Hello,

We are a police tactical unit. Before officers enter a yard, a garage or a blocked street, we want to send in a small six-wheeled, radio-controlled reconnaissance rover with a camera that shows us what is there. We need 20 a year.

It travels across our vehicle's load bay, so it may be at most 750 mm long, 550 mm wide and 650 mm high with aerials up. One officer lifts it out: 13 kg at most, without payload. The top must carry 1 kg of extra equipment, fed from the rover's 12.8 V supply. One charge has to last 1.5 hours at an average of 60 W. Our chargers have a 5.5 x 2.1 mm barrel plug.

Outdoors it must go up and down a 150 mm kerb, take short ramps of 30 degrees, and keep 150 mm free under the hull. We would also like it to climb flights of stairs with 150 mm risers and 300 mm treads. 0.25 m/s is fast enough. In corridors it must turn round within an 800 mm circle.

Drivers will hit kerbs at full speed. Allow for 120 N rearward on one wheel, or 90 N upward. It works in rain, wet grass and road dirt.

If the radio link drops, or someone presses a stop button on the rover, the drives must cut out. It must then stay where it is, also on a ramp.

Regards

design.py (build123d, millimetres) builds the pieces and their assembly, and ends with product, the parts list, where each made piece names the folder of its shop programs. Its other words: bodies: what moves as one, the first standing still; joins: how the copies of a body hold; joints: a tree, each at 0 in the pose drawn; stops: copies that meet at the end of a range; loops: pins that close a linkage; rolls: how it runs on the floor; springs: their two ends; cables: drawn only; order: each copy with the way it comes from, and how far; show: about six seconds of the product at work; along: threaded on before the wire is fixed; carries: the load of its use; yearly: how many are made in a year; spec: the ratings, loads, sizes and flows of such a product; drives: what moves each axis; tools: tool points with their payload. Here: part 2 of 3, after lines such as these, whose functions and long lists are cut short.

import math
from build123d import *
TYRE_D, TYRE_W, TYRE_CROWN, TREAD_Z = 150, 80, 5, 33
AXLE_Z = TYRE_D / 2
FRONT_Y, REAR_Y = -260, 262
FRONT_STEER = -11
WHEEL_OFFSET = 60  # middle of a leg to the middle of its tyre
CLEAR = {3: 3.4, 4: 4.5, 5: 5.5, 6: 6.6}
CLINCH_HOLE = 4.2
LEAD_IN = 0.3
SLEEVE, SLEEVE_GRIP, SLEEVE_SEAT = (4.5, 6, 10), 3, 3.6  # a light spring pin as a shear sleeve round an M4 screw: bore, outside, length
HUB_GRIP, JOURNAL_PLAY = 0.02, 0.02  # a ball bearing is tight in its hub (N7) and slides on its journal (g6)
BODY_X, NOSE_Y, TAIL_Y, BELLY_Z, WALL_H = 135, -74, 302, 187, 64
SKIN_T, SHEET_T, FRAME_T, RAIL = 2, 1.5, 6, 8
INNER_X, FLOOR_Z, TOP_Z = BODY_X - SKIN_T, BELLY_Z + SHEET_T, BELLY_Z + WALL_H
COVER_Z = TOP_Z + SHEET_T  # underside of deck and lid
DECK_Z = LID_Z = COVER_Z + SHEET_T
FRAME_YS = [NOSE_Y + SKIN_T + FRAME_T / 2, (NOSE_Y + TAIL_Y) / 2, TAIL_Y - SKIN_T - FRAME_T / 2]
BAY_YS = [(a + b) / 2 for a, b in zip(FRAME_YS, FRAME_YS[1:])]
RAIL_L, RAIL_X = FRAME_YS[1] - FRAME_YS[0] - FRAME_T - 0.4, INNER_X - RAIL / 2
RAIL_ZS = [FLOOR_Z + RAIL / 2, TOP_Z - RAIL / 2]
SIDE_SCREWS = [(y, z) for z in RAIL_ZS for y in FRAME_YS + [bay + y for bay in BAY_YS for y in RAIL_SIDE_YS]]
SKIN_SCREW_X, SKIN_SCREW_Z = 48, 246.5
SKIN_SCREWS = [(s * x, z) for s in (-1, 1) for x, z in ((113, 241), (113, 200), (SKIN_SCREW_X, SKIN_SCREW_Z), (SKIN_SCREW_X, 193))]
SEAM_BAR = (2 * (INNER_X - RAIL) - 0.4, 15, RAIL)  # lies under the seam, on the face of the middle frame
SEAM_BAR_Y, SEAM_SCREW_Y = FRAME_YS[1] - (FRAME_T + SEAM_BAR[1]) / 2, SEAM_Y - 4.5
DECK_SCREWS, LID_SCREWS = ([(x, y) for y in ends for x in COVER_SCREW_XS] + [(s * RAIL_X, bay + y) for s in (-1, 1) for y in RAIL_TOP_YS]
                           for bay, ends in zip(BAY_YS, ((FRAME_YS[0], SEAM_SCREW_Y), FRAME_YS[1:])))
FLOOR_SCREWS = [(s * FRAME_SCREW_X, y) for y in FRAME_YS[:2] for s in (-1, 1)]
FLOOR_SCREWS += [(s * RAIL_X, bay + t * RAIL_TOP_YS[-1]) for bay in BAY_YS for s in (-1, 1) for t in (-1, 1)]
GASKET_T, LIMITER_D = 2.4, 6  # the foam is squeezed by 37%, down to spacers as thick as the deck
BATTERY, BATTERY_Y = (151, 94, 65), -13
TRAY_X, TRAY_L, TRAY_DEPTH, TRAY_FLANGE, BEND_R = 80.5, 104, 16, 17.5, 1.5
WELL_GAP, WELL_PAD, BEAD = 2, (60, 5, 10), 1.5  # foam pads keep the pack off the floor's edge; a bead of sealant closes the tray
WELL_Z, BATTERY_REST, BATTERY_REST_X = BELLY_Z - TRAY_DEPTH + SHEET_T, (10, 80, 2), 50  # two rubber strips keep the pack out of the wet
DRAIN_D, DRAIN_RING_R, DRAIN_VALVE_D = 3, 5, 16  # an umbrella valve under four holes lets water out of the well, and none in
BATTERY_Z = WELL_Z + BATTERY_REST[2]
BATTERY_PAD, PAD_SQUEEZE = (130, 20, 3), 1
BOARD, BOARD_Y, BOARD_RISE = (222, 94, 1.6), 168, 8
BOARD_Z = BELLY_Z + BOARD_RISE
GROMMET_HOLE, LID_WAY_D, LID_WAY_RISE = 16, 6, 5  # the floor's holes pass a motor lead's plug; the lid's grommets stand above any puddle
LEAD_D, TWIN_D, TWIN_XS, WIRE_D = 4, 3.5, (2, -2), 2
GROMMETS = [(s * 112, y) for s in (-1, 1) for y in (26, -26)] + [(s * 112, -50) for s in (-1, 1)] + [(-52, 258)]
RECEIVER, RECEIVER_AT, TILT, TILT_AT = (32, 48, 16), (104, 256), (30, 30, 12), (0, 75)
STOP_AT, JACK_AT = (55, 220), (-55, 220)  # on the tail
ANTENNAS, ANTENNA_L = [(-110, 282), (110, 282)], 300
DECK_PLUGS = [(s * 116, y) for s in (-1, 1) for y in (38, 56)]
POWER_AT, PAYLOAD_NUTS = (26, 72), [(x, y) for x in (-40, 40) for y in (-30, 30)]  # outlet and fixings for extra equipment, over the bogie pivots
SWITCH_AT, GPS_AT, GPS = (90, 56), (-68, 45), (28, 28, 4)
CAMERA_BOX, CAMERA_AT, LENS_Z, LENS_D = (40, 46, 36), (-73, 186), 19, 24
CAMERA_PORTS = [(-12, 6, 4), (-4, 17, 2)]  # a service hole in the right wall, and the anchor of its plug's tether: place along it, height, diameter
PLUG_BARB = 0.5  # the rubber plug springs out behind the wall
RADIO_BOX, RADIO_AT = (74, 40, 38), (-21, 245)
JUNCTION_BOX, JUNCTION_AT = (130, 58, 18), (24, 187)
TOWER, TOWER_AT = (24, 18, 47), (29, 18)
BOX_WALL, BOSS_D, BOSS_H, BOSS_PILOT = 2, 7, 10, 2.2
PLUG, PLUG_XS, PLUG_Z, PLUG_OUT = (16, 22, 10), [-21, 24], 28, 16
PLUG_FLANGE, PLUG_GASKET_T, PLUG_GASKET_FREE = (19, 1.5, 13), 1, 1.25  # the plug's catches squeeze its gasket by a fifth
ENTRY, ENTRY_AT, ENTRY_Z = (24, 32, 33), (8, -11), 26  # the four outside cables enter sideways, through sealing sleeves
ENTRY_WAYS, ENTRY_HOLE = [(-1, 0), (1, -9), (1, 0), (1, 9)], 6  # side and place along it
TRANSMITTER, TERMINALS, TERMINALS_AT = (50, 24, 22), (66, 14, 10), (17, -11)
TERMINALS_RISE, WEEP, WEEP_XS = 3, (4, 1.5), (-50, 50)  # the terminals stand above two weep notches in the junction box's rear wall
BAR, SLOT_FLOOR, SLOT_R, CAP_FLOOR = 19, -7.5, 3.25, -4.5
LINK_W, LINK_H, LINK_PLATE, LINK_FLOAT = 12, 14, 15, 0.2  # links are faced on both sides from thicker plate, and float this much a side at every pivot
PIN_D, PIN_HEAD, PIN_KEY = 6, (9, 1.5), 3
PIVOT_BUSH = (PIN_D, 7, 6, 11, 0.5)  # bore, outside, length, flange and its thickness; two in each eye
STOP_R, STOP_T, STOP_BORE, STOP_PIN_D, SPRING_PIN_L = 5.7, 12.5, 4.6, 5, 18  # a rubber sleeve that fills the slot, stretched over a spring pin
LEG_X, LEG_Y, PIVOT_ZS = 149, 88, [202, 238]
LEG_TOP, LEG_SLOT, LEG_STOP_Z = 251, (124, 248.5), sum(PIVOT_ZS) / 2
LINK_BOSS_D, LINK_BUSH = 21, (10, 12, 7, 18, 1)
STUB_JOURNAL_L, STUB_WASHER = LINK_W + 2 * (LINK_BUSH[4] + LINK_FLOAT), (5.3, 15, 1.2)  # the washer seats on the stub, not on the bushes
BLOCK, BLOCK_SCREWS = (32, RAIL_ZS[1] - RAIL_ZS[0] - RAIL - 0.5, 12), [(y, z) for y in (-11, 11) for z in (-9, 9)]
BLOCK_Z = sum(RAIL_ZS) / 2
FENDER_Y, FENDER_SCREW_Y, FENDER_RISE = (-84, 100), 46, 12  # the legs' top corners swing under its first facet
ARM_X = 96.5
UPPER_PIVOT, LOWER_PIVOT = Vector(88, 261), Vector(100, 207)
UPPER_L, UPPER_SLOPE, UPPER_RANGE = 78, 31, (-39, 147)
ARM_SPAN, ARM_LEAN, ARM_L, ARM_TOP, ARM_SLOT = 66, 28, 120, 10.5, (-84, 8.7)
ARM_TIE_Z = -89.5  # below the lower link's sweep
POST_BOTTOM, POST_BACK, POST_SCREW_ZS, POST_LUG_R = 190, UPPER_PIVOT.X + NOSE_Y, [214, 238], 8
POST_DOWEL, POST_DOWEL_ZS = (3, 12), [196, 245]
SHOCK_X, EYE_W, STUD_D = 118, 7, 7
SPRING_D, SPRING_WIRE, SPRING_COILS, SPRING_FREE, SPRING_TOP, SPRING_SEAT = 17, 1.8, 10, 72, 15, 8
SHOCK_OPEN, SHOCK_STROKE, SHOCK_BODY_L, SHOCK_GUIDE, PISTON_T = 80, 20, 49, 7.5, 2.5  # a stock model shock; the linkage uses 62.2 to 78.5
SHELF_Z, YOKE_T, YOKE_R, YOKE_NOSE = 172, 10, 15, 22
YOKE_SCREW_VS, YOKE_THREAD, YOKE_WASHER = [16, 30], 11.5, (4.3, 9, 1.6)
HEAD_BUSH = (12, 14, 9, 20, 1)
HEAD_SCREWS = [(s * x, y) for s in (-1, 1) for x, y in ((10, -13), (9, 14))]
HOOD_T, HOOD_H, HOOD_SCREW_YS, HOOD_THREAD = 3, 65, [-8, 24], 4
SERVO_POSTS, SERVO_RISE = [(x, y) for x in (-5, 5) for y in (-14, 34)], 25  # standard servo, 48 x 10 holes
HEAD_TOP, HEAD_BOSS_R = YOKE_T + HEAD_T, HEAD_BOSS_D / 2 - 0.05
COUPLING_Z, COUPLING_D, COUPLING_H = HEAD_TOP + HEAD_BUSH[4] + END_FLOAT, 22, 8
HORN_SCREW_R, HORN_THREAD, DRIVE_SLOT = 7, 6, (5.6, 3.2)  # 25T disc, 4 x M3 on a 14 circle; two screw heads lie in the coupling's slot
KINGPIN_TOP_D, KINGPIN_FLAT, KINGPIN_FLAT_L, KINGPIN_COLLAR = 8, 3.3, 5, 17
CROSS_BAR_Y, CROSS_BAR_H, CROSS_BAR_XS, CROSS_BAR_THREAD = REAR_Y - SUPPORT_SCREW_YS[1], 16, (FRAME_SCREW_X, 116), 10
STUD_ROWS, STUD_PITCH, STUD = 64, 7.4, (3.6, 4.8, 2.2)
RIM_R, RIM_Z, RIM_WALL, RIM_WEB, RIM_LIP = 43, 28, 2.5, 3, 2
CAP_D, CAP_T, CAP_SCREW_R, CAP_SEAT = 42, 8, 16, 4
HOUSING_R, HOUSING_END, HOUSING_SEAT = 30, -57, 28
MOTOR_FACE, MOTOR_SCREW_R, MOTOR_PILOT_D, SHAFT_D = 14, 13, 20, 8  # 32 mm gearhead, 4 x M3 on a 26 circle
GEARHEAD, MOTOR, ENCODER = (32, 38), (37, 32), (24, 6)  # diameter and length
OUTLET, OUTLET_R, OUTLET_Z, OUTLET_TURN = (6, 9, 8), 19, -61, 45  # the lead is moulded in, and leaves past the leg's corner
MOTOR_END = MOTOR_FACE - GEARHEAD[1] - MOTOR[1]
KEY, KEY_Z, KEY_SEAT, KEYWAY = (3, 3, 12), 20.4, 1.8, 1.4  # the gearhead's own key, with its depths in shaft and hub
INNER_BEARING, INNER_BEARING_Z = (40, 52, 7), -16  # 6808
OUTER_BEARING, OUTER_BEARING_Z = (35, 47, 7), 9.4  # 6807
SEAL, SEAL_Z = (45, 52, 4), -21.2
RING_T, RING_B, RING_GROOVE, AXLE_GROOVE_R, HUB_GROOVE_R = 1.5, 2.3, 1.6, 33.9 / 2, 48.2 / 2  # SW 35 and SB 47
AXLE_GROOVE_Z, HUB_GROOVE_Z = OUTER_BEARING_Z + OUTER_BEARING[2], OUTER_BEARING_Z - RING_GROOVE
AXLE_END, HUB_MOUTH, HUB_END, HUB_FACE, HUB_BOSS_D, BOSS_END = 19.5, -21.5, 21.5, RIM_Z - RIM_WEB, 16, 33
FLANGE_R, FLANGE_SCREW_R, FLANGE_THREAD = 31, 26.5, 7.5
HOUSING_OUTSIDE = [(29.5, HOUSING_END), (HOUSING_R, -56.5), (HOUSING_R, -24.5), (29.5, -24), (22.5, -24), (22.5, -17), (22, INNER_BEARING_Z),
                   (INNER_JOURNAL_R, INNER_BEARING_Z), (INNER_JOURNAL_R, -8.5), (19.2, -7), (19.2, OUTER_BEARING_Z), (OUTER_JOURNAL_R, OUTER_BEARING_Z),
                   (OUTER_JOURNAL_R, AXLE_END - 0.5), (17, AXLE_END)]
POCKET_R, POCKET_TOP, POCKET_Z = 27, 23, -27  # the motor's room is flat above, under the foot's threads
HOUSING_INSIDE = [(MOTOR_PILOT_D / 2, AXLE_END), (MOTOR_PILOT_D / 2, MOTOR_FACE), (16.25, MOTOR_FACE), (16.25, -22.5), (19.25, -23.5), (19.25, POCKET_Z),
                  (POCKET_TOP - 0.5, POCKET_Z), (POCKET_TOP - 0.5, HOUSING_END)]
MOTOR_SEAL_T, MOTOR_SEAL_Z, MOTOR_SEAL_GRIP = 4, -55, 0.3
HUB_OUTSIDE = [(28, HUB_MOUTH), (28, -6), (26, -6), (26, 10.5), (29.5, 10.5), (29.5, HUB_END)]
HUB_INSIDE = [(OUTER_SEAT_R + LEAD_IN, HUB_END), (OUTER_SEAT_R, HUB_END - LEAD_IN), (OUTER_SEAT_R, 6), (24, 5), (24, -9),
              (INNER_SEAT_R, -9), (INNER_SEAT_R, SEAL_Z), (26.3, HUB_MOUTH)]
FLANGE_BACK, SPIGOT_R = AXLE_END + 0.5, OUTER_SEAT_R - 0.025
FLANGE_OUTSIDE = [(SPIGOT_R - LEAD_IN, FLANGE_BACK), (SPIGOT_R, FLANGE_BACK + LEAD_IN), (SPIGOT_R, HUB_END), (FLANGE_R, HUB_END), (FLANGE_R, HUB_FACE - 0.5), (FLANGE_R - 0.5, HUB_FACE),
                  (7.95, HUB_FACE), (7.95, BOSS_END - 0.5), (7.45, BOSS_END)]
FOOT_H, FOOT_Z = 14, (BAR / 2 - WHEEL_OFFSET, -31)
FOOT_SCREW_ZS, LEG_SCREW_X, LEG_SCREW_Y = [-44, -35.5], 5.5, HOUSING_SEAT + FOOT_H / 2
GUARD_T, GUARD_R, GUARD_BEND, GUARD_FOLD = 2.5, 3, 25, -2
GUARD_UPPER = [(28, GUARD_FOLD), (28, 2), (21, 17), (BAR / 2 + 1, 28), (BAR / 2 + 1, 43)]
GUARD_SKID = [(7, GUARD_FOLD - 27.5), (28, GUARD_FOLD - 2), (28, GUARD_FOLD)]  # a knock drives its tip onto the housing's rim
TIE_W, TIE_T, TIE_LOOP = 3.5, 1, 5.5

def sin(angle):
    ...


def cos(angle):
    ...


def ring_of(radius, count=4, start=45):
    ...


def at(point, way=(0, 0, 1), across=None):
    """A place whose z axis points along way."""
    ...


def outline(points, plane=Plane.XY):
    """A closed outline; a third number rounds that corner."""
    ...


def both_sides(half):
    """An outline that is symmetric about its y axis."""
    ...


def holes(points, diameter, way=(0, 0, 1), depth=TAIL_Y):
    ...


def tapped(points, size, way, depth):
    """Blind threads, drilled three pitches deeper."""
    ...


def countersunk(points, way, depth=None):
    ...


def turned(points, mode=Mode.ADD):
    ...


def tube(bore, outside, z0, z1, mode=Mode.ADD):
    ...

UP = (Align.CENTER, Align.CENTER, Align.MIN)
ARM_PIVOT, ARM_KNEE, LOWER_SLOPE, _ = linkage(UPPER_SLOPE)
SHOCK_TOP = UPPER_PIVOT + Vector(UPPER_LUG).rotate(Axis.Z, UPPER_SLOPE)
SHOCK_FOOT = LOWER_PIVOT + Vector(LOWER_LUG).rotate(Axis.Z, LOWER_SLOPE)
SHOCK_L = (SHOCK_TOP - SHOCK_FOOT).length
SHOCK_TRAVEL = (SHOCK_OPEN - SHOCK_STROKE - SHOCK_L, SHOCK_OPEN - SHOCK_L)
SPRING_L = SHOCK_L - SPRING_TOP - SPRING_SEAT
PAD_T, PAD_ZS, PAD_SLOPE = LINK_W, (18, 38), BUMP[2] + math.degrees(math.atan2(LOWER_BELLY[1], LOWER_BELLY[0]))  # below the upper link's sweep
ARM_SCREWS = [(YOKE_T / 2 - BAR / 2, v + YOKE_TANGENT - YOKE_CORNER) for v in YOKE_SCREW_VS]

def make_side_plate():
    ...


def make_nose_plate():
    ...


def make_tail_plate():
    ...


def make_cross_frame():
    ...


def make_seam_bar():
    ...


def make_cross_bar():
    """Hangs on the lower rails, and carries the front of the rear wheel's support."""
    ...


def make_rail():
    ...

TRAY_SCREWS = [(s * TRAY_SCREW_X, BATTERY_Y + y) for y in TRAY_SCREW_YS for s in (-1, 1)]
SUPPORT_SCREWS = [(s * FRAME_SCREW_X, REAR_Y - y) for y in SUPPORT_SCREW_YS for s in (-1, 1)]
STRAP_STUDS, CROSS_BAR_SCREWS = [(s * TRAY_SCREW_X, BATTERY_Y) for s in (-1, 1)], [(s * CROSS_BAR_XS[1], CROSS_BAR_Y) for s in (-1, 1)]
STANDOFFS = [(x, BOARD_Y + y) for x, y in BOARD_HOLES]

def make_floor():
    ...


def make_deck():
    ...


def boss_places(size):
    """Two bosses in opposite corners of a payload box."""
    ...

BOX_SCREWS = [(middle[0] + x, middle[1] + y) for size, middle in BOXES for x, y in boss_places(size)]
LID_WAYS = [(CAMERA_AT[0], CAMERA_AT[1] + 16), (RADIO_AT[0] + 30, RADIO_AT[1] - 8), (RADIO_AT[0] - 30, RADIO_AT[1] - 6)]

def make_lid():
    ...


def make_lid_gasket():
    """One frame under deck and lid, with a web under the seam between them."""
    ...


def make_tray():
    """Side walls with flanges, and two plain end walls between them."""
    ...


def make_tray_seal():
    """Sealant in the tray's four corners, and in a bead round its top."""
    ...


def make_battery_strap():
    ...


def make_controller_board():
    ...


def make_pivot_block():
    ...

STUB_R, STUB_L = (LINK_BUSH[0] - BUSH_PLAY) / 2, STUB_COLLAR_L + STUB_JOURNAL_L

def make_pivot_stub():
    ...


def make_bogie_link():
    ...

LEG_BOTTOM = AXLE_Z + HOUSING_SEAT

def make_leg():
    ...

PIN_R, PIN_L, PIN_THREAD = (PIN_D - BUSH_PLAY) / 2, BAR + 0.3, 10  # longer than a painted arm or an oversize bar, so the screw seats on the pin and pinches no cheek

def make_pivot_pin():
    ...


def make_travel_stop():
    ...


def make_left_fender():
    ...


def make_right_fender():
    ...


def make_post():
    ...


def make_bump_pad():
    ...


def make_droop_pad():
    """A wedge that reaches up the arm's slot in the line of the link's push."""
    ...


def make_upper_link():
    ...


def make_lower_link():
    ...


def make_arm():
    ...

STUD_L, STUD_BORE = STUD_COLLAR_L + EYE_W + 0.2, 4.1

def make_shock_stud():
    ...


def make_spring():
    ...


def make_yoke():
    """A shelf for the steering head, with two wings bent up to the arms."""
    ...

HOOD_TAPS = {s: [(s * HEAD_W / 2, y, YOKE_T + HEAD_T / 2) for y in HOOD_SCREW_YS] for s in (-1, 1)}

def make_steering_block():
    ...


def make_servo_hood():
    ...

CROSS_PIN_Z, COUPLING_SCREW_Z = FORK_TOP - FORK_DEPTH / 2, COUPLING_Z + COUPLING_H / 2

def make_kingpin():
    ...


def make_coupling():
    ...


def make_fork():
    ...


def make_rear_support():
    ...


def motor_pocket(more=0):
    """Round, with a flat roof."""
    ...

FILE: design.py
def make_motor_housing():
    with BuildPart() as part:
        turned(HOUSING_OUTSIDE + HOUSING_INSIDE)
        tube(2 * AXLE_GROOVE_R, 2 * HOUSING_R, AXLE_GROOVE_Z, AXLE_GROOVE_Z + RING_GROOVE, Mode.SUBTRACT)
        extrude(motor_pocket(), POCKET_Z - HOUSING_END, mode=Mode.SUBTRACT)
        with Locations((0, HOUSING_SEAT, 0)):  # seat for the foot
            Box(BAR + 0.2, HOUSING_R, -2 * HOUSING_END, align=(Align.CENTER, Align.MIN, Align.CENTER), mode=Mode.SUBTRACT)
        holes([(0, HOUSING_SEAT, z) for z in FOOT_SCREW_ZS], 4, (0, 1, 0), 8)
        countersunk([(x, y, AXLE_END) for x, y in ring_of(MOTOR_SCREW_R)], (0, 0, 1), AXLE_END - MOTOR_FACE)
    return part.part


def make_motor_seal():
    """Closes the housing round the motor."""
    with BuildPart() as part:
        extrude(motor_pocket(MOTOR_SEAL_GRIP).moved(Pos(0, 0, -HOUSING_END)), MOTOR_SEAL_T)
        holes([(0, 0)], MOTOR[0] - 2 * MOTOR_SEAL_GRIP)
    return part.part


FLANGE_SCREWS = ring_of(FLANGE_SCREW_R, start=0)


def make_hub():
    with BuildPart() as part:
        turned(HUB_OUTSIDE + HUB_INSIDE)
        tube(OUTER_BEARING[0], 2 * HUB_GROOVE_R, HUB_GROOVE_Z, HUB_GROOVE_Z + RING_GROOVE, Mode.SUBTRACT)
        tapped([(x, y, HUB_END) for x, y in FLANGE_SCREWS], 3, (0, 0, 1), FLANGE_THREAD)
    return part.part


def make_drive_flange():
    """Slides on the keyed shaft, which carries the torque and none of the wheel's load."""
    with BuildPart() as part:
        turned([(SHAFT_D / 2, FLANGE_BACK), *FLANGE_OUTSIDE, (SHAFT_D / 2, BOSS_END)])
        Box(SHAFT_D / 2 + KEYWAY, KEY[0] + 0.02, 2 * BOSS_END, align=(Align.MIN, Align.CENTER, Align.MIN), mode=Mode.SUBTRACT)
        holes(ring_of(CAP_SCREW_R), 3)
        countersunk([(x, y, HUB_FACE) for x, y in FLANGE_SCREWS], (0, 0, 1))
    return part.part


RIM_OUTSIDE = [(RIM_R + r, z) for r, z in ((RIM_LIP, -RIM_Z), (RIM_LIP, RIM_LIP - RIM_Z), (0, RIM_LIP - RIM_Z), (0, RIM_Z - RIM_LIP), (RIM_LIP, RIM_Z - RIM_LIP), (RIM_LIP, RIM_Z))]


def make_rim():
    with BuildPart() as part:
        turned(RIM_OUTSIDE + [(0, RIM_Z), (0, HUB_FACE), (RIM_R - RIM_WALL, HUB_FACE), (RIM_R - RIM_WALL, -RIM_Z)])
        holes([(0, 0)], HUB_BOSS_D)
        holes(ring_of(CAP_SCREW_R), CLEAR[3])
    return part.part


CAP_POCKET, CAP_CHAMFER, CAP_BORE_D = (HUB_BOSS_D + 0.2, 5.5), 1, 6.5


def make_hub_cap():
    with BuildPart() as part:
        Cylinder(CAP_D / 2, CAP_T, align=UP)
        chamfer(part.edges().sort_by(Axis.Z)[-1], CAP_CHAMFER)
        holes([(0, 0)], CAP_POCKET[0], depth=CAP_POCKET[1])
        with Locations([(x, y, CAP_T) for x, y in ring_of(CAP_SCREW_R)]):
            CounterBoreHole(CLEAR[3] / 2, CAP_BORE_D / 2, CAP_T - CAP_SEAT)
    return part.part


FOOT_TAPS = [(s * LEG_SCREW_X, LEG_SCREW_Y, FOOT_Z[0]) for s in (-1, 1)]


def make_foot():
    with BuildPart() as part:
        with Locations((0, LEG_SCREW_Y, sum(FOOT_Z) / 2)):
            Box(BAR, FOOT_H, FOOT_Z[1] - FOOT_Z[0])
        holes([(0, 0, z) for z in FOOT_SCREW_ZS], CLEAR[4], (0, 1, 0))
        holes(FOOT_TAPS, 4)
        holes(FOOT_TAPS, SLEEVE[1], depth=SLEEVE_SEAT)
    return part.part


def make_motor_guard():
    """Its lower half is folded in toward the wheel, as a skid."""
    fold = Axis((0, GUARD_FOLD, GUARD_T + GUARD_R), (1, 0, 0))
    with BuildPart() as part:
        extrude(outline(both_sides(GUARD_UPPER)), GUARD_T)
        revolve(part.faces().sort_by(Axis.Y)[0], fold.reverse(), GUARD_BEND)
        extrude(outline(both_sides(GUARD_SKID)).rotate(fold, -GUARD_BEND), GUARD_T)
        holes([(s * LEG_SCREW_X, LEG_SCREW_Y) for s in (-1, 1)], CLEAR[4])
    return part.part


# Payload
def payload_box(size):
    """A rounded box, open below, with two screw bosses."""
    width, depth, height = size
    Box(width, depth, height, align=UP)
    fillet(edges().filter_by(Axis.Z) + edges().group_by(Axis.Z)[-1], 3.5)
    Box(width - 2 * BOX_WALL, depth - 2 * BOX_WALL, height - BOX_WALL, align=UP, mode=Mode.SUBTRACT)
    with Locations(boss_places(size)):
        Cylinder(BOSS_D / 2, BOSS_H, align=UP)
    holes(boss_places(size), BOSS_PILOT, depth=BOSS_H + 0.5)


def make_camera_housing():
    front = at((0, -CAMERA_BOX[1] / 2, LENS_Z), (0, 1, 0))
    with BuildPart() as part:
        payload_box(CAMERA_BOX)
        with Locations(front):
            Cylinder(LENS_D / 2 + 3, 14, align=UP)  # sleeve
            Hole(LENS_D / 2 + 0.15, 15)
            Hole(LENS_D / 2 + 1.75, 3)
        for y, z, diameter in CAMERA_PORTS:
            holes([(-CAMERA_BOX[0] / 2, y, z)], diameter, (-1, 0, 0), BOX_WALL)
    return part.part


def make_transmitter_housing():
    with BuildPart() as part:
        payload_box(RADIO_BOX)
        with Locations([(x, -RADIO_BOX[1] / 2, PLUG_Z) for x in PLUG_XS]):
            Box(PLUG[0] + 0.2, 3 * BOX_WALL, PLUG[2] + 0.2, mode=Mode.SUBTRACT)
    return part.part


ENTRIES = [(s, Vector(ENTRY_AT[0] + s * ENTRY[0] / 2, ENTRY_AT[1] + y, ENTRY_Z)) for s, y in ENTRY_WAYS]
TOWER_WAY_ZS, TOWER_WAY_D = [26, 33, 40], 4
TOWER_WAYS = [(TOWER_AT[0] - TOWER[0] / 2, TOWER_AT[1], z) for z in TOWER_WAY_ZS]


def make_junction_box():
    with BuildPart() as part:
        payload_box(JUNCTION_BOX)
        for (width, depth, height), middle in ((ENTRY, ENTRY_AT), (TOWER, TOWER_AT)):
            with Locations((*middle, JUNCTION_BOX[2] - BOX_WALL)):
                Box(width, depth, height - JUNCTION_BOX[2] + BOX_WALL, align=UP)
                fillet(part.edges().group_by(Axis.Z)[-1], 2.5)
                Box(width - 2 * BOX_WALL, depth - 2 * BOX_WALL, height - JUNCTION_BOX[2], align=UP, mode=Mode.SUBTRACT)
        holes([point for _, point in ENTRIES], ENTRY_HOLE, (1, 0, 0), 3)
        holes(TOWER_WAYS, TOWER_WAY_D, (1, 0, 0), 3)
        with Locations([(x, JUNCTION_BOX[1] / 2) for x in WEEP_XS]):
            Box(WEEP[0], 3 * BOX_WALL, WEEP[1], align=UP, mode=Mode.SUBTRACT)
    return part.part


# Bought parts
def tread_radius(z):
    return TYRE_D / 2 - STUD[2] - TYRE_CROWN * (z / TREAD_Z) ** 2


def tyre_section(inset):
    """The carcass from bead to bead, or its inside."""
    bead, side = RIM_Z - RIM_LIP - inset, TYRE_W / 2 - inset
    shoulder = (tread_radius(TREAD_Z) - inset, TREAD_Z - inset / 2)
    with BuildSketch(Plane.XZ) as sketch:
        with BuildLine():
            lip = [(RIM_R, bead), (RIM_R + RIM_LIP + 0.2 + inset, bead), (RIM_R + RIM_LIP + 0.5 + inset, bead + RIM_LIP + 0.5), (56 + inset / 2, side - 1)]
            Polyline((RIM_R, 0), *lip)
            ThreePointArc(lip[-1], (63 - inset / 2, side - 0.8), shoulder)
            mirror(about=Plane.XZ)
            ThreePointArc(shoulder, (tread_radius(0) - inset, 0), (shoulder[0], -shoulder[1]))
        make_face()
    return sketch.sketch


def make_tyre():
    studs = []
    for row in range(STUD_ROWS):
        count = 9 - row % 2
        for z in [STUD_PITCH * (k - (count - 1) / 2) for k in range(count)]:
            lean = math.degrees(math.atan(2 * TYRE_CROWN * z / TREAD_Z**2))
            studs.append(Rot(0, 0, 360 * row / STUD_ROWS) * Pos(0, -tread_radius(z), z) * Rot(-lean, 0, 0) * Pos(0, -STUD[2], 0))
    with BuildPart() as part:
        revolve(tyre_section(0), Axis.Z)
        revolve(tyre_section(2.5), Axis.Z, mode=Mode.SUBTRACT)
        with Locations(*studs):
            Box(STUD[0], STUD[2] + 1, STUD[1], align=(Align.CENTER, Align.MIN, Align.CENTER))
    return part.part


def make_tyre_insert():
    with BuildPart() as part:
        revolve(tyre_section(2.5), Axis.Z)
    return part.part


def make_gearmotor():
    gears, can, pilot, step = GEARHEAD[0] / 2, MOTOR[0] / 2, MOTOR_PILOT_D / 2 - 0.03, MOTOR_FACE - GEARHEAD[1]
    with BuildPart() as part:
        turned([(0, MOTOR_END - 3), (5, MOTOR_END - 3), (5, MOTOR_END), (can, MOTOR_END), (can, step), (gears, step), (gears, MOTOR_FACE),
                (pilot, MOTOR_FACE), (pilot, MOTOR_FACE + 2), (0, MOTOR_FACE + 2)])
        holes([(0, 0, MOTOR_FACE)], SHAFT_D + 0.05, depth=10)
        holes([(x, y, MOTOR_FACE) for x, y in ring_of(MOTOR_SCREW_R)], 3, depth=6)
    return part.part


KEY_AT = (SHAFT_D / 2 - KEY_SEAT + KEY[1] / 2, 0, KEY_Z)


def make_motor_shaft():
    r = (SHAFT_D - JOURNAL_PLAY) / 2
    with BuildPart() as part:
        turned([(0, MOTOR_FACE - 9.8), (r, MOTOR_FACE - 9.8), (r, BOSS_END - 0.5), (r - 0.5, BOSS_END), (0, BOSS_END)])
        with Locations(KEY_AT):
            Box(*KEY, align=UP, mode=Mode.SUBTRACT)
    return part.part


def make_encoder():
    with BuildPart() as part:
        with Locations((0, 0, MOTOR_END - ENCODER[1])):
            Cylinder(ENCODER[0] / 2, ENCODER[1], align=UP)
        with Locations((0, OUTLET_R, OUTLET_Z)):  # strain relief
            Box(*OUTLET, align=(Align.CENTER, Align.MAX, Align.CENTER))
        holes([(0, 0, MOTOR_END)], 10, depth=3)
    return part.part


def flanged_bush(sizes):
    """The back of its flange lies on z = 0."""
    bore, outside, length, flange, t = sizes
    r0, r1 = bore / 2 + 0.01, outside / 2
    with BuildPart() as part:
        turned([(r0, 0.5 - t), (r0 + 0.5, -t), (flange / 2, -t), (flange / 2, 0), (r1, 0), (r1, length - t - LEAD_IN), (r1 - 0.2, length - t), (r0, length - t)])
    return part.part


def snap_ring(groove_r, outward):
    radii = sorted((groove_r, groove_r + outward * RING_B))
    with BuildPart() as part:
        tube(2 * radii[0], 2 * radii[1], 0, RING_T)
        Box(2 * groove_r, 5, RING_T, align=(Align.MIN, Align.CENTER, Align.MIN), mode=Mode.SUBTRACT)
    return part.part


def bearing_ring(sizes, outer):
    bore, outside, width = sizes
    r0, r1, wall = bore / 2, outside / 2, 0.3 * (outside - bore) / 2
    edge = min(0.5, wall / 3)
    race = [(r0 + wall, width / 3), (r0 + wall / 2, width / 2), (r0 + wall, 2 * width / 3)]  # balls and seals are drawn with the outer ring
    with BuildPart() as part:
        if outer:
            turned([(r0 + wall + 0.05, 0.2), (r1 - wall, 0.2), (r1 - wall, 0), (r1 - edge, 0), (r1, edge), (r1, width - edge), (r1 - edge, width), (r1 - wall, width),
                    (r1 - wall, width - 0.2), (r0 + wall + 0.05, width - 0.2), *[(r + 0.05, z) for r, z in reversed(race)]])
        else:
            turned([(r0 + edge, 0), (r0 + wall, 0), *race, (r0 + wall, width), (r0 + edge, width), (r0, width - edge), (r0, edge)])
    return part.part


def make_hub_seal():
    r0, r1, width = SEAL[0] / 2, SEAL[1] / 2, SEAL[2]
    with BuildPart() as part:
        turned([(r1, 0), (r1, width), (r1 - 1.2, width), (r1 - 1.2, 1.2), (r0 + 1.2, 1.2), (r0 + 0.8, 3), (r0, 2.6), (r0 + 0.5, 0)])
    return part.part


SERVO_TAB_Z = HEAD_TOP + SERVO_RISE
HORN_Z, HORN_TAPS = COUPLING_Z + COUPLING_H + 0.3, ring_of(HORN_SCREW_R, start=0)


def make_servo():
    middle = (SERVO_POSTS[0][1] + SERVO_POSTS[1][1]) / 2
    with BuildPart() as part:
        with Locations((0, middle, SERVO_TAB_Z - 8)):
            Box(20, 40, 36, align=UP)
        fillet(part.edges().filter_by(Axis.Z), 1.5)
        with Locations((0, middle, SERVO_TAB_Z)):
            Box(18, 54, 2.5, align=UP)
        holes(SERVO_POSTS, 4.2)
        holes([(0, 0, SERVO_TAB_Z - 8)], 6.05, depth=6)
    return part.part


def make_servo_horn():
    """A servo saver: its ring spring gives way under a blow, and centres the disc again."""
    top = SERVO_TAB_Z - 8.2
    with BuildPart() as part:
        turned([(0, HORN_Z), (10, HORN_Z), (10, HORN_Z + 1.5), (11, HORN_Z + 1.5), (11, top - 1), (10, top - 1), (10, top), (3, top), (3, top + 6), (0, top + 6)])
        holes([(x, y, HORN_Z) for x, y in HORN_TAPS], 3, depth=HORN_THREAD)
    return part.part


SHOCK_FLOOR = SHOCK_GUIDE - SHOCK_BODY_L
SHOCK_ROOF = SHOCK_FLOOR + PISTON_T + SHOCK_STROKE  # the bladder above it and the seals in the guide are drawn solid


def shock_eye(z):
    with Locations(at((0, 0, z), (1, 0, 0))):
        Cylinder(5.5, EYE_W)
        Hole(PIN_D / 2 + 0.02, EYE_W)


def make_shock_body():
    with BuildPart() as part:
        turned([(0, -4.5), (6.5, -4.5), (7.5, -5.5), (10, -6), (10, -8), (7.5, -8), (7.5, -10.5), (6, -10.5), (6, 3 - SPRING_TOP), (9, 3 - SPRING_TOP), (9, -SPRING_TOP), (6, -SPRING_TOP), (6, -SHOCK_BODY_L),
                (1.55, -SHOCK_BODY_L), (1.55, SHOCK_FLOOR), (4.5, SHOCK_FLOOR), (4.5, SHOCK_ROOF), (0, SHOCK_ROOF)])
        shock_eye(0)
    return part.part


def make_shock_rod():
    piston, seat = SHOCK_FLOOR + SHOCK_TRAVEL[1], SPRING_SEAT - SHOCK_L
    with BuildPart() as part:
        turned([(0, piston + PISTON_T), (4.45, piston + PISTON_T), (4.45, piston), (1.5, piston), (1.5, seat - 2), (3.4, seat - 2), (3.4, seat - 4), (0, seat - 4)])
        shock_eye(-SHOCK_L)
    return part.part


def make_spring_seat():
    with BuildPart() as part:
        turned([(1.5, 0), (9, 0), (9, -1.2), (5, -2), (1.5, -2)])
        Box(2.8, 10, 6, align=(Align.CENTER, Align.MIN, Align.CENTER), mode=Mode.SUBTRACT)
    return part.part


def screw(kind, size, length):
    """ISO 4762 cap, ISO 7380 button or ISO 10642 countersunk socket screw, ISO 4026 set screw, or a pan-head tapping screw."""
    r, tip = size / 2, 0.12 * size
    head = {"cap": [(r, 0), (0.75 * size + 0.5, 0), (0.75 * size + 0.5, 0.9 * size), (0.67 * size + 0.5, size)],
            "button": [(r, 0), (0.95 * size, 0), (0.95 * size, 0.12 * size), (0.75 * size, 0.38 * size), (0.45 * size, 0.55 * size)],
            "sunk": [(r, -0.62 * size), (1.12 * size, 0)], "set": [(r, 0)], "pan": [(r, 0), (2.75, 0), (2.75, 1.4), (1.8, 2.4)]}[kind]
    key = {"cap": {3: 2.5, 4: 3, 5: 4}, "button": {3: 2, 4: 2.5}, "sunk": {3: 2}, "set": {4: 2}, "pan": {2.9: 2}}[kind][size]
    with BuildPart() as part:
        turned([(0, -length), (r - tip, -length), (r, tip - length), *head, (0, head[-1][1])])
        with BuildSketch(Plane.XY.offset(head[-1][1])):
            RegularPolygon(key / 2, 6, major_radius=False)
        extrude(amount=-0.4 * size, mode=Mode.SUBTRACT)
    return part.part


def sleeve(bore, outside, length):
    with BuildPart() as part:
        tube(bore, outside, 0, length)
    return part.part


def nut(size, flats, height):
    with BuildPart() as part:
        with BuildSketch():
            RegularPolygon(flats / 2, 6, major_radius=False)
            Circle(size / 2, mode=Mode.SUBTRACT)
        extrude(amount=height)
    return part.part


def dowel(size, length, bore=0):
    with BuildPart() as part:
        Cylinder(size / 2, length, align=UP)
        chamfer(part.edges().filter_by(GeomType.CIRCLE), LEAD_IN)
        if bore:
            holes([(0, 0)], bore)
    return part.part


def spring_pin(size, wall):
    """ISO 8752, as it sits in its hole."""
    with BuildPart() as part:
        tube(size - 2 * wall, size, 0, SPRING_PIN_L)
        chamfer(part.edges().filter_by(GeomType.CIRCLE).group_by(SortBy.RADIUS)[-1], wall / 2)
    return part.part


def make_clinch_nut():
    with BuildPart() as part:
        tube(3, 6.3, 0, 1.5)
        tube(3, CLINCH_HOLE, -0.9, 0)
    return part.part


def make_payload_nut():
    """A blind clinch nut: closed below, so that an empty thread lets no water in."""
    with BuildPart() as part:
        turned([(0, -0.9), (CLINCH_HOLE / 2, -0.9), (CLINCH_HOLE / 2, 0), (3.15, 0), (3.15, 9.6), (0, 9.6)])
        holes([(0, 0, -0.9)], 3, (0, 0, -1), 7)
    return part.part


def make_clinch_stud():
    """Its head, which is pressed flush into the sheet, is drawn as shank"""
    return solid_of([(1.5, 0), (1.5, 9.7), (1.2, 10)])


def make_servo_post():
    with BuildPart() as part:
        with BuildSketch():
            RegularPolygon(2.5, 6, major_radius=False)
        extrude(amount=SERVO_RISE)
        with Locations((0, 0, -6)):
            Cylinder(1.5, 6, align=UP)
        holes([(0, 0, SERVO_RISE)], 3, depth=8)
    return part.part


def grommet(hole, bore, xs=(0,), wall=SHEET_T, nose=2):
    """Its bore is drawn as the cable stretches it."""
    r = hole / 2
    with BuildPart() as part:
        turned([(0, -1.5), (r + 1, -1.5), (r + 1, 0), (r, 0), (r, wall), (r + 0.7, wall), (r, wall + nose), (0, wall + nose)])
        holes([(x, 0) for x in xs], bore)
    return part.part


def make_drain_valve():
    r, rim = DRAIN_D / 2, DRAIN_VALVE_D / 2
    return solid_of([(2, -1.6), (rim, -0.4), (rim, 0), (r, 0), (r, SHEET_T), (r + 0.6, SHEET_T), (1, SHEET_T + 1.5)])


def make_payload_plug():
    """The back of its flange lies on y = 0."""
    with BuildPart() as part:
        with Locations((0, PLUG[1] / 2 - PLUG_OUT + PLUG_GASKET_T)):
            Box(*PLUG)
        fillet(part.edges().filter_by(Axis.Z), 1.5)
        Box(*PLUG_FLANGE, align=(Align.CENTER, Align.MAX, Align.CENTER))
    return part.part


def make_plug_gasket():
    with BuildPart() as part:
        Box(PLUG_FLANGE[0], PLUG_GASKET_FREE, PLUG_FLANGE[2], align=(Align.CENTER, Align.MIN, Align.CENTER))
        Box(*PLUG, mode=Mode.SUBTRACT)
    return part.part


def make_entry_sleeve():
    r = ENTRY_HOLE / 2
    with BuildPart() as part:
        turned([(0, -BOX_WALL - 1.5), (r, -BOX_WALL - 1.5), (r + 0.6, -BOX_WALL), (r, -BOX_WALL), (r, 0), (r + 1, 0), (r + 1, 2), (r - 0.2, 10), (0, 10)])
        holes([(0, 0)], LEAD_D)
    return part.part


def make_loop_tie():
    """Binds the front wheel's two leads together."""
    span = (TWIN_XS[0] - TWIN_XS[1]) * math.sqrt(2)
    with BuildPart() as part:
        with BuildSketch():
            SlotCenterToCenter(span, TWIN_D + 2 * TIE_T)
            with Locations((span / 2 + TWIN_D, 0)):
                Rectangle(3.5, 4.5)
            SlotCenterToCenter(span, TWIN_D, mode=Mode.SUBTRACT)
        extrude(amount=TIE_W / 2, both=True)
    return part.part


def make_cable_tie():
    half = BAR / 2
    inside = both_sides([(half, -half), (half, half), (4.5, half + TIE_LOOP)])
    outside = both_sides([(half + TIE_T, -half - TIE_T, 1), (half + TIE_T, half + 0.4), (4.9, half + TIE_LOOP + TIE_T)])
    with BuildPart() as part:
        extrude(outline(outside), TIE_W / 2, both=True)
        with Locations((-half - 2, 2 - half)):
            Box(3.5, 4.5, 4.5)
        extrude(outline(inside), TIE_W, both=True, mode=Mode.SUBTRACT)
    return part.part


def block(size, radius=1.5):
    with BuildPart() as part:
        Box(*size, align=UP)
        if radius:
            fillet(part.edges().filter_by(Axis.Z), radius)
    return part.part


def solid_of(points):
    with BuildPart() as part:
        turned([(0, points[0][1]), *points, (0, points[-1][1])])
    return part.part


def antenna(whip):
    return solid_of([(3, -8), (3, 0), (16, 0), (16, 3), (13, 6), (5, 9), (3.8, 12), (whip / 2, 34), (whip / 2, ANTENNA_L - 8), (3, ANTENNA_L - 7), (3, ANTENNA_L)])


def make_deck_plug():
    return solid_of([(4, -9), (4, 0), (6.5, 0), (6.5, 3), (5.5, 3), (5.5, 4), (6.5, 4), (6.5, 15), (5.5, 17), (3.2, 17), (3, 20)])


def make_payload_outlet():
    """Drawn with its cap on."""
    return solid_of([(4, -9), (4, 0), (6.5, 0), (6.5, 3), (5.5, 3), (5.5, 4), (6.5, 4), (6.5, 11), (5.5, 12)])


def make_stop_button():
    return solid_of([(8, -32), (8, 0), (10, 0), (10, 3), (7, 3), (7, 10), (15, 10), (15, 15), (10, 19)])


def make_charge_jack():
    return solid_of([(3.25, -13), (3.25, -8), (4, -8), (4, 0), (5, 0), (5, 2), (2.85, 2), (2.85, -7.5)])


def make_jack_cap():
    """It grips by 3% in the jack's mouth and round its flange. Its tether is not drawn"""
    return solid_of([(2.95, -2), (2.95, 2), (4.85, 2), (4.85, 0), (6.5, 0), (6.5, 3), (5.5, 4)])


def make_camera():
    return solid_of([(LENS_D / 2, -32), (LENS_D / 2, -1), (LENS_D / 2 - 2, 0), (5, 1)])


def make_camera_plug():
    """A blanking plug on a tether; z = 0 is the wall's outer face."""
    with BuildPart() as part:
        with BuildSketch():
            with BuildLine():
                Line(*[port[:2] for port in CAMERA_PORTS])
            trace(line_width=3)
        extrude(amount=-1)
        for y, z, diameter in CAMERA_PORTS:
            with Locations((y, z, -2)):
                Cylinder(diameter, 2, align=UP)
                Cylinder(diameter / 2, 2 + BOX_WALL, align=UP)
            with Locations((y, z, BOX_WALL)):
                Cone(diameter / 2 + PLUG_BARB, diameter / 2 - PLUG_BARB, 2, align=UP)
    return part.part


def make_main_switch():
    with BuildPart() as part:
        turned([(0, -SHEET_T), (3, -SHEET_T), (3, 5), (1.35, 5), (1.6, 13.5), (0.8, 14.7), (0, 14.7)])
        with Locations((0, 0, -10 - SHEET_T)):
            Box(13, 8, 10, align=UP)
    return part.part


# Places
SIDES = (-1, 1)
X, Y, Z = Vector(1, 0, 0), Vector(0, 1, 0), Vector(0, 0, 1)


def side_view(point, x):
    return Vector(x, -point.X, point.Y)


def nose_place(point, slope, x):
    return at(side_view(point, x + LINK_W / 2), -X, (0, -cos(slope), sin(slope)))


def shock_place(s):
    return at(side_view(SHOCK_TOP, s * SHOCK_X), side_view(SHOCK_TOP - SHOCK_FOOT, 0), X)


HEADS = [Pos(0, FRONT_Y, SHELF_Z), Pos(0, REAR_Y, SHELF_Z) * Rot(0, 0, 180)]
FORKS = [HEADS[0] * Rot(0, 0, FRONT_STEER), Pos(0, REAR_Y, SHELF_Z)]
CORNERS = [(s, t) for s in SIDES for t in SIDES]  # right front, right rear, left front, left rear
LEGS = [Pos(s * LEG_X, t * LEG_Y, LEG_BOTTOM) * Rot(0, 0, 90 + 90 * t) for s, t in CORNERS]
WHEELS = [at((s * (LEG_X + WHEEL_OFFSET), t * LEG_Y, AXLE_Z), s * X, s * Y) for s, t in CORNERS] + [fork * at((0, 0, AXLE_Z - SHELF_Z), X, Y) for fork in FORKS]
BOGIE_PIVOTS = [(s, z) for s in SIDES for z in PIVOT_ZS]  # right lower, right upper, left lower, left upper
ARMS = [Pos(side_view(ARM_PIVOT, s * ARM_X)) * Rot(-ARM_LEAN, 0, 0) for s in SIDES]
PIVOTS = [(s, Vector(s * LEG_X, t * LEG_Y, z)) for s, z in BOGIE_PIVOTS for t in SIDES]
PIVOTS += [(s, side_view(p, s * ARM_X)) for s in SIDES for p in (UPPER_PIVOT, ARM_PIVOT, LOWER_PIVOT, ARM_KNEE)]
STUDS = [at(side_view(p, s * (ARM_X + LINK_W / 2)), s * X) for s in SIDES for p in (SHOCK_TOP, SHOCK_FOOT)]
EYE_FACES = [at(point + e * X * LINK_W / 2, -e * X) for s, point in PIVOTS for e in (-s, s)]
LINK_FACES = [at((s * LEG_X + e * LINK_W / 2, 0, z), -e * X) for s, z in BOGIE_PIVOTS for e in (-s, s)]
STUB_ENDS = [at((s * (BODY_X + STUB_L), 0, z), s * X) for s, z in BOGIE_PIVOTS]
HEAD_FACES = [head * at((0, 0, z), way) for head in HEADS for z, way in ((0, Z), (HEAD_TOP, -Z))]
YOKE_SEATS = [place * at((s * BAR / 2, y, z), s * X) for s, place in zip(SIDES, ARMS) for y, z in ARM_SCREWS]
WELL_PADS = [Rot(0, 0, turn) * Pos(0, reach - SHEET_T - WELL_PAD[1] / 2, WELL_Z + BEND_R) for turn, reach in zip((0, 90, 180, 270), (TRAY_L / 2, TRAY_X) * 2)]
LOOP_LOW, LOOP_WAY = Vector(-102, -175, 117), Vector(0.46, -0.86, 0.22)  # the bottom of the front leads' slack loop
PLUG_SEATS = [Pos(RADIO_AT[0] + x, RADIO_AT[1] - RADIO_BOX[1] / 2 - PLUG_GASKET_T, LID_Z + PLUG_Z) for x in PLUG_XS]

FENDER_Z = PIVOT_ZS[1] + LINK_H / 2 + FENDER_RISE
FENDER_SEATS = [(s * LEG_X, t * FENDER_SCREW_Y) for s, t in CORNERS]
POSTS = [Pos(s * ARM_X, -UPPER_PIVOT.X, LOWER_PIVOT.Y) * Rot(0, 0, 180) for s in SIDES]
STOPS = [leg * at((0, 0, LEG_STOP_Z - LEG_BOTTOM), X, Y) for leg in LEGS]
TIES = [leg * Pos(0, 0, 22) for leg in LEGS] + [fork * Pos(-WHEEL_OFFSET, 0, -35) for fork in FORKS]
TIES += [arm * at((0, 0, ARM_TIE_Z), -s * Z, -Y) for s, arm in zip(SIDES, ARMS)]
LEAD_SIDES = [1 if Plane(wheel).x_dir.dot(Plane(tie).y_dir) > 0 else -1 for wheel, tie in zip(WHEELS, TIES)]
ENCODERS = [wheel * Rot(0, 0, -side * OUTLET_TURN) for wheel, side in zip(WHEELS, LEAD_SIDES)]

if __name__ == "__main__":
    side_plate, cross_frame, rail, pivot_block, pivot_stub = make_side_plate(), make_cross_frame(), make_rail(), make_pivot_block(), make_pivot_stub()
    bogie_link, leg, pivot_pin, travel_stop = make_bogie_link(), make_leg(), make_pivot_pin(), make_travel_stop()
    post, upper_link, lower_link, arm, shock_stud = make_post(), make_upper_link(), make_lower_link(), make_arm(), make_shock_stud()
    shock_body, shock_rod, spring, spring_seat = make_shock_body(), make_shock_rod(), make_spring(), make_spring_seat()
    steering_block, kingpin, coupling, fork = make_steering_block(), make_kingpin(), make_coupling(), make_fork()
    servo, servo_horn, servo_post = make_servo(), make_servo_horn(), make_servo_post()
    motor_housing, hub, rim, hub_cap, foot, motor_guard = make_motor_housing(), make_hub(), make_rim(), make_hub_cap(), make_foot(), make_motor_guard()
    tyre, tyre_insert, gearmotor, motor_shaft, encoder, hub_seal = make_tyre(), make_tyre_insert(), make_gearmotor(), make_motor_shaft(), make_encoder(), make_hub_seal()
    cable_tie, clinch_nut, payload_nut, deck_plug, plug = make_cable_tie(), make_clinch_nut(), make_payload_nut(), make_deck_plug(), make_payload_plug()
    floor_grommet, lid_grommet, tower_grommet = grommet(GROMMET_HOLE, LEAD_D), grommet(LID_WAY_D, WIRE_D, nose=LID_WAY_RISE), grommet(TOWER_WAY_D, WIRE_D, wall=BOX_WALL)
    plug_gasket, battery_rest = make_plug_gasket(), block(BATTERY_REST, 0)
    rings = {(sizes, outer): bearing_ring(sizes, outer) for sizes in (INNER_BEARING, OUTER_BEARING) for outer in (False, True)}
    pivot_bush, link_bush, kingpin_bush = (flanged_bush(sizes) for sizes in (PIVOT_BUSH, LINK_BUSH, HEAD_BUSH))
    drive_flange, motor_seal, key, axle_ring, hub_ring = make_drive_flange(), make_motor_seal(), block(KEY, 0), snap_ring(AXLE_GROOVE_R, 1), snap_ring(HUB_GROOVE_R, -1)
    button_3x6, button_3x8, button_3x20 = (screw("button", 3, length) for length in (6, 8, 20))
    button_4x8, button_4x20, button_4x30, button_4x35 = (screw("button", 4, length) for length in (8, 20, 30, 35))
    cap_3x5, cap_3x8, cap_3x12, cap_4x14, cap_5x35 = screw("cap", 3, 5), screw("cap", 3, 8), screw("cap", 3, 12), screw("cap", 4, 14), screw("cap", 5, 35)
    sunk_3x10, sunk_3x16, sunk_3x25, set_4x6, tapping = screw("sunk", 3, 10), screw("sunk", 3, 16), screw("sunk", 3, 25), screw("set", 4, 6), screw("pan", 2.9, 9.5)
    stub_washer, yoke_washer, spacer, standoff = sleeve(*STUB_WASHER), sleeve(*YOKE_WASHER), sleeve(3.2, 6, FENDER_RISE), sleeve(3, CLINCH_HOLE, BOARD_RISE)
    antenna_nut, plug_nut, lock_nut, cross_pin, post_dowel = nut(6, 10, 3.2), nut(8, 11, 2), nut(3, 5.5, 4), spring_pin(3, 0.6), dowel(*POST_DOWEL)
    stop_pin, bump_pad, droop_pad, limiter = spring_pin(STOP_PIN_D, 1), make_bump_pad(), make_droop_pad(), sleeve(3.2, LIMITER_D, SHEET_T)
    hollow_dowel, clinch_stud, well_pad, entry_sleeve = dowel(*SLEEVE[1:], SLEEVE[0]), make_clinch_stud(), block(WELL_PAD, 0), make_entry_sleeve()
    assembly = Compound(children=[
        Pos(0, 0, BELLY_Z) * make_floor(),  # Floor-1
        *[at((0, y + FRAME_T / 2, FLOOR_Z), -Y, X) * cross_frame for y in FRAME_YS],  # Cross frame
        *[at((x, 0, BELLY_Z), X, Y) * side_plate for x in (-BODY_X, INNER_X)],  # Side plate
        *[Pos(s * RAIL_X, y, z) * rail for s in SIDES for z in RAIL_ZS for y in BAY_YS],  # Rail
        at((0, CROSS_BAR_Y + FRAME_T / 2, FLOOR_Z), -Y, X) * make_cross_bar(),  # Cross bar-1
        at((0, NOSE_Y + SKIN_T, BELLY_Z), -Y, X) * make_nose_plate(),  # Nose plate-1
        at((0, TAIL_Y, BELLY_Z), -Y, X) * make_tail_plate(),  # Tail plate-1
        Pos(0, SEAM_BAR_Y, RAIL_ZS[1]) * make_seam_bar(),  # Seam bar-1
        *[at((s * SKIN_SCREW_X, SEAM_BAR_Y - SEAM_BAR[1] / 2, SKIN_SCREW_Z), -Y) * button_3x20 for s in SIDES],  # Seam screw
        Pos(0, 0, COVER_Z - GASKET_T) * make_lid_gasket(),  # Lid gasket-1
        *[Pos(x, y, TOP_Z) * limiter for x, y in DECK_SCREWS + LID_SCREWS],  # Lid spacer
        Pos(0, 0, COVER_Z) * make_deck(),  # Deck-1
        Pos(0, 0, COVER_Z) * make_lid(),  # Lid-1
        Pos(0, BATTERY_Y, BELLY_Z - TRAY_DEPTH) * make_tray(),  # Tray-1
        Pos(0, BATTERY_Y, BELLY_Z - TRAY_DEPTH) * make_tray_seal(),  # Tray seal-1
        *[Pos(0, BATTERY_Y) * place * well_pad for place in WELL_PADS],  # Well pad
        Pos(0, BATTERY_Y, BELLY_Z - TRAY_DEPTH) * make_drain_valve(),  # Drain valve-1
        *[Pos(s * BATTERY_REST_X, BATTERY_Y, WELL_Z) * battery_rest for s in SIDES],  # Battery rest
        Pos(0, BATTERY_Y, BATTERY_Z) * block(BATTERY, 4),  # Battery-1
        Pos(0, BATTERY_Y, FLOOR_Z) * make_battery_strap(),  # Battery strap-1
        Pos(0, BATTERY_Y, BATTERY_Z + BATTERY[2] - PAD_SQUEEZE) * block(BATTERY_PAD),  # Battery pad-1
        *[at((s * BODY_X, y, z), s * X) * button_3x8 for s in SIDES for y, z in SIDE_SCREWS],  # Side screw
        *[at((x, y, z), way) * button_3x8 for y, way in ((NOSE_Y, -Y), (TAIL_Y, Y)) for x, z in SKIN_SCREWS],  # End screw
        *[at((x, y, BELLY_Z), -Z) * button_3x8 for x, y in FLOOR_SCREWS + CROSS_BAR_SCREWS],  # Floor screw
        *[Pos(x, y, DECK_Z) * button_3x8 for x, y in DECK_SCREWS],  # Deck screw
        *[Pos(x, y, LID_Z) * button_3x8 for x, y in LID_SCREWS],  # Lid screw
        *[at((x, y, BELLY_Z - SHEET_T), -Z) * button_3x6 for x, y in TRAY_SCREWS],  # Tray screw
        *[Pos(x, y, FLOOR_Z) * clinch_nut for x, y in TRAY_SCREWS],  # Floor nut
        *[Pos(x, y, BELLY_Z) * clinch_stud for x, y in STRAP_STUDS],  # Strap stud
        *[Pos(x, y, FLOOR_Z + SHEET_T) * lock_nut for x, y in STRAP_STUDS],  # Strap nut
        *[Pos(x, y, BELLY_Z) * standoff for x, y in STANDOFFS],  # Standoff
        Pos(0, BOARD_Y, BOARD_Z) * make_controller_board(),  # Controller board-1
        *[Pos(x, y, BOARD_Z + BOARD[2]) * button_3x6 for x, y in STANDOFFS],  # Board screw
        *[Pos(x, y, BELLY_Z) * floor_grommet for x, y in GROMMETS[:4] + GROMMETS[5:]],  # Grommet
        Pos(*GROMMETS[4], BELLY_Z) * grommet(GROMMET_HOLE, TWIN_D, TWIN_XS),  # Twin grommet-1
        Pos(*RECEIVER_AT, FLOOR_Z) * block(RECEIVER),  # Receiver-1
        Pos(*TILT_AT, FLOOR_Z) * block(TILT),  # Tilt sensor-1
        at((STOP_AT[0], TAIL_Y, STOP_AT[1]), Y) * make_stop_button(),  # Stop button-1
        at((STOP_AT[0], TAIL_Y - SKIN_T, STOP_AT[1]), -Y) * nut(16, 19, 3),  # Stop button nut-1
        at((JACK_AT[0], TAIL_Y, JACK_AT[1]), Y) * make_charge_jack(),  # Charge jack-1
        at((JACK_AT[0], TAIL_Y - SKIN_T, JACK_AT[1]), -Y) * plug_nut,  # Jack nut-1
        at((JACK_AT[0], TAIL_Y, JACK_AT[1]), Y) * make_jack_cap(),  # Jack cap-1
        Pos(*SWITCH_AT, DECK_Z) * make_main_switch(),  # Main switch-1
        Pos(*SWITCH_AT, DECK_Z) * nut(6, 8, 1.6),  # Switch nut-1
        Pos(*GPS_AT, DECK_Z) * block(GPS, 3),  # GPS antenna-1
        *[at((x, y, COVER_Z), -Z) * payload_nut for x, y in PAYLOAD_NUTS],  # Payload nut
        Pos(*POWER_AT, DECK_Z) * make_payload_outlet(),  # Payload outlet-1
        *[Pos(x, y, DECK_Z) * deck_plug for x, y in DECK_PLUGS],  # Deck connector
        *[at((x, y, COVER_Z), -Z) * plug_nut for x, y in DECK_PLUGS + [POWER_AT]],  # Connector nut
        Pos(*ANTENNAS[0], LID_Z) * antenna(4.5),  # Video antenna-1
        Pos(*ANTENNAS[1], LID_Z) * antenna(3),  # Command antenna-1
        *[at((x, y, COVER_Z), -Z) * antenna_nut for x, y in ANTENNAS],  # Antenna nut
        Pos(*CAMERA_AT, LID_Z) * make_camera_housing(),  # Camera housing-1
        at((CAMERA_AT[0], CAMERA_AT[1] - CAMERA_BOX[1] / 2, LID_Z + LENS_Z), -Y) * make_camera(),  # Camera-1
        at((CAMERA_AT[0] - CAMERA_BOX[0] / 2, CAMERA_AT[1], LID_Z), X, Y) * make_camera_plug(),  # Camera plug-1
        Pos(*RADIO_AT, LID_Z) * make_transmitter_housing(),  # Transmitter housing-1
        Pos(*RADIO_AT, LID_Z) * block(TRANSMITTER),  # Video transmitter-1
        *[place * plug for place in PLUG_SEATS],  # Payload plug
        *[place * plug_gasket for place in PLUG_SEATS],  # Plug gasket
        *[Pos(x, y, COVER_Z) * lid_grommet for x, y in LID_WAYS],  # Lid grommet
        Pos(*JUNCTION_AT, LID_Z) * Pos(*TERMINALS_AT) * block((*TERMINALS[:2], TERMINALS_RISE), 0),  # Terminal pad-1
        Pos(*JUNCTION_AT, LID_Z) * Pos(*TERMINALS_AT, TERMINALS_RISE) * block(TERMINALS),  # Terminal strip-1
        Pos(*JUNCTION_AT, LID_Z) * make_junction_box(),  # Junction box-1
        *[Pos(*JUNCTION_AT, LID_Z) * at(point, s * X) * entry_sleeve for s, point in ENTRIES],  # Entry sleeve
        *[Pos(*JUNCTION_AT, LID_Z) * at(point, X) * tower_grommet for point in TOWER_WAYS],  # Tower grommet
        *[at((x, y, COVER_Z), -Z) * tapping for x, y in BOX_SCREWS],  # Box screw
        *[at((x, 0, BLOCK_Z), X, Y) * pivot_block for x in (-INNER_X, INNER_X - BLOCK[2])],  # Pivot block
        *[at((s * BODY_X, y, BLOCK_Z + z), s * X) * button_3x8 for s in SIDES for y, z in BLOCK_SCREWS],  # Block screw
        *[at((s * BODY_X, 0, z), s * X) * pivot_stub for s, z in BOGIE_PIVOTS],  # Pivot stub
        *[at((s * LEG_X - LINK_W / 2, 0, z), X, Y) * bogie_link for s, z in BOGIE_PIVOTS],  # Bogie link
        *[place * link_bush for place in LINK_FACES],  # Link bush
        *[place * stub_washer for place in STUB_ENDS],  # Stub washer
        *[place * Pos(0, 0, STUB_WASHER[2]) * cap_5x35 for place in STUB_ENDS],  # Stub screw
        *[place * leg for place in LEGS],  # Leg
        *[place * pivot_bush for place in EYE_FACES],  # Pivot bush
        *[at(point - s * X * BAR / 2, s * X) * pivot_pin for s, point in PIVOTS],  # Pivot pin
        *[at(point + s * X * (PIN_L - BAR / 2), s * X) * button_4x8 for s, point in PIVOTS],  # Pin screw
        *[place * Pos(0, 0, -STOP_T / 2) * travel_stop for place in STOPS],  # Travel stop
        *[place * Pos(0, 0, -SPRING_PIN_L / 2) * stop_pin for place in STOPS],  # Stop pin
        Pos(-LEG_X, 0, FENDER_Z) * make_right_fender(),  # Right fender-1
        Pos(LEG_X, 0, FENDER_Z) * make_left_fender(),  # Left fender-1
        *[Pos(x, y, FENDER_Z - FENDER_RISE) * spacer for x, y in FENDER_SEATS],  # Fender spacer
        *[Pos(x, y, FENDER_Z + SHEET_T) * button_3x20 for x, y in FENDER_SEATS],  # Fender screw
        *[place * post for place in POSTS],  # Post
        *[place * at((-PAD_T / 2, 0, 0), X, Y) * bump_pad for place in POSTS],  # Bump pad
        *[at((s * ARM_X, FRAME_YS[0] + FRAME_T / 2, z), Y) * cap_4x14 for s in SIDES for z in POST_SCREW_ZS],  # Post screw
        *[at((s * ARM_X, FRAME_YS[0] + FRAME_T / 2, z), -Y) * post_dowel for s in SIDES for z in POST_DOWEL_ZS],  # Post dowel
        *[nose_place(UPPER_PIVOT, UPPER_SLOPE, s * ARM_X) * upper_link for s in SIDES],  # Upper link
        *[nose_place(LOWER_PIVOT, LOWER_SLOPE, s * ARM_X) * lower_link for s in SIDES],  # Lower link
        *[place * arm for place in ARMS],  # Arm
        *[place * at((-PAD_T / 2, 0, -ARM_SPAN), X, Y) * droop_pad for place in ARMS],  # Droop pad
        HEADS[0] * make_yoke(),  # Yoke-1
        *[place * Pos(0, 0, -BAR - SLEEVE_GRIP) * hollow_dowel for place in YOKE_SEATS],  # Yoke dowel
        *[place * yoke_washer for place in YOKE_SEATS],  # Yoke washer
        *[place * Pos(0, 0, YOKE_WASHER[2]) * button_4x30 for place in YOKE_SEATS],  # Yoke screw
        *[place * shock_stud for place in STUDS],  # Shock stud
        *[place * Pos(0, 0, STUD_L) * button_4x30 for place in STUDS],  # Shock screw
        *[shock_place(s) * shock_body for s in SIDES],  # Shock body
        *[shock_place(s) * shock_rod for s in SIDES],  # Shock rod
        *[shock_place(s) * Pos(0, 0, -SPRING_TOP - SPRING_L) * spring for s in SIDES],  # Spring
        *[shock_place(s) * Pos(0, 0, SPRING_SEAT - SHOCK_L) * spring_seat for s in SIDES],  # Spring seat
        HEADS[1] * make_rear_support(),  # Rear support-1
        *[at((x, y, SHELF_Z), -Z) * sunk_3x25 for x, y in SUPPORT_SCREWS],  # Support screw
        *[head * steering_block for head in HEADS],  # Steering block
        *[head * at((x, y, 0), -Z) * sunk_3x16 for head in HEADS for x, y in HEAD_SCREWS],  # Head screw
        *[place * kingpin_bush for place in HEAD_FACES],  # Kingpin bush
        *[place * kingpin for place in FORKS],  # Kingpin
        *[place * fork for place in FORKS],  # Fork
        *[place * at((0, -SPRING_PIN_L / 2, CROSS_PIN_Z), Y) * cross_pin for place in FORKS],  # Cross pin
        *[place * Pos(0, 0, COUPLING_Z) * coupling for place in FORKS],  # Coupling
        *[place * at((0, -KINGPIN_FLAT - 6, COUPLING_SCREW_Z), -Y) * set_4x6 for place in FORKS],  # Coupling screw
        *[place * at((x, y, HORN_Z), -Z) * cap_3x5 for place in FORKS for x, y in HORN_TAPS[::2]],  # Horn screw
        *[head * Pos(x, y, HEAD_TOP) * servo_post for head in HEADS for x, y in SERVO_POSTS],  # Servo post
        *[head * servo for head in HEADS],  # Servo
        *[place * servo_horn for place in FORKS],  # Servo horn
        *[head * Pos(x, y, SERVO_TAB_Z + 2.5) * cap_3x8 for head in HEADS for x, y in SERVO_POSTS],  # Servo screw
        HEADS[0] * Pos(0, 0, YOKE_T) * make_servo_hood(),  # Servo hood-1
        *[HEADS[0] * at((x + s * HOOD_T, y, z), s * X) * button_3x6 for s in SIDES for x, y, z in HOOD_TAPS[s]],  # Hood screw
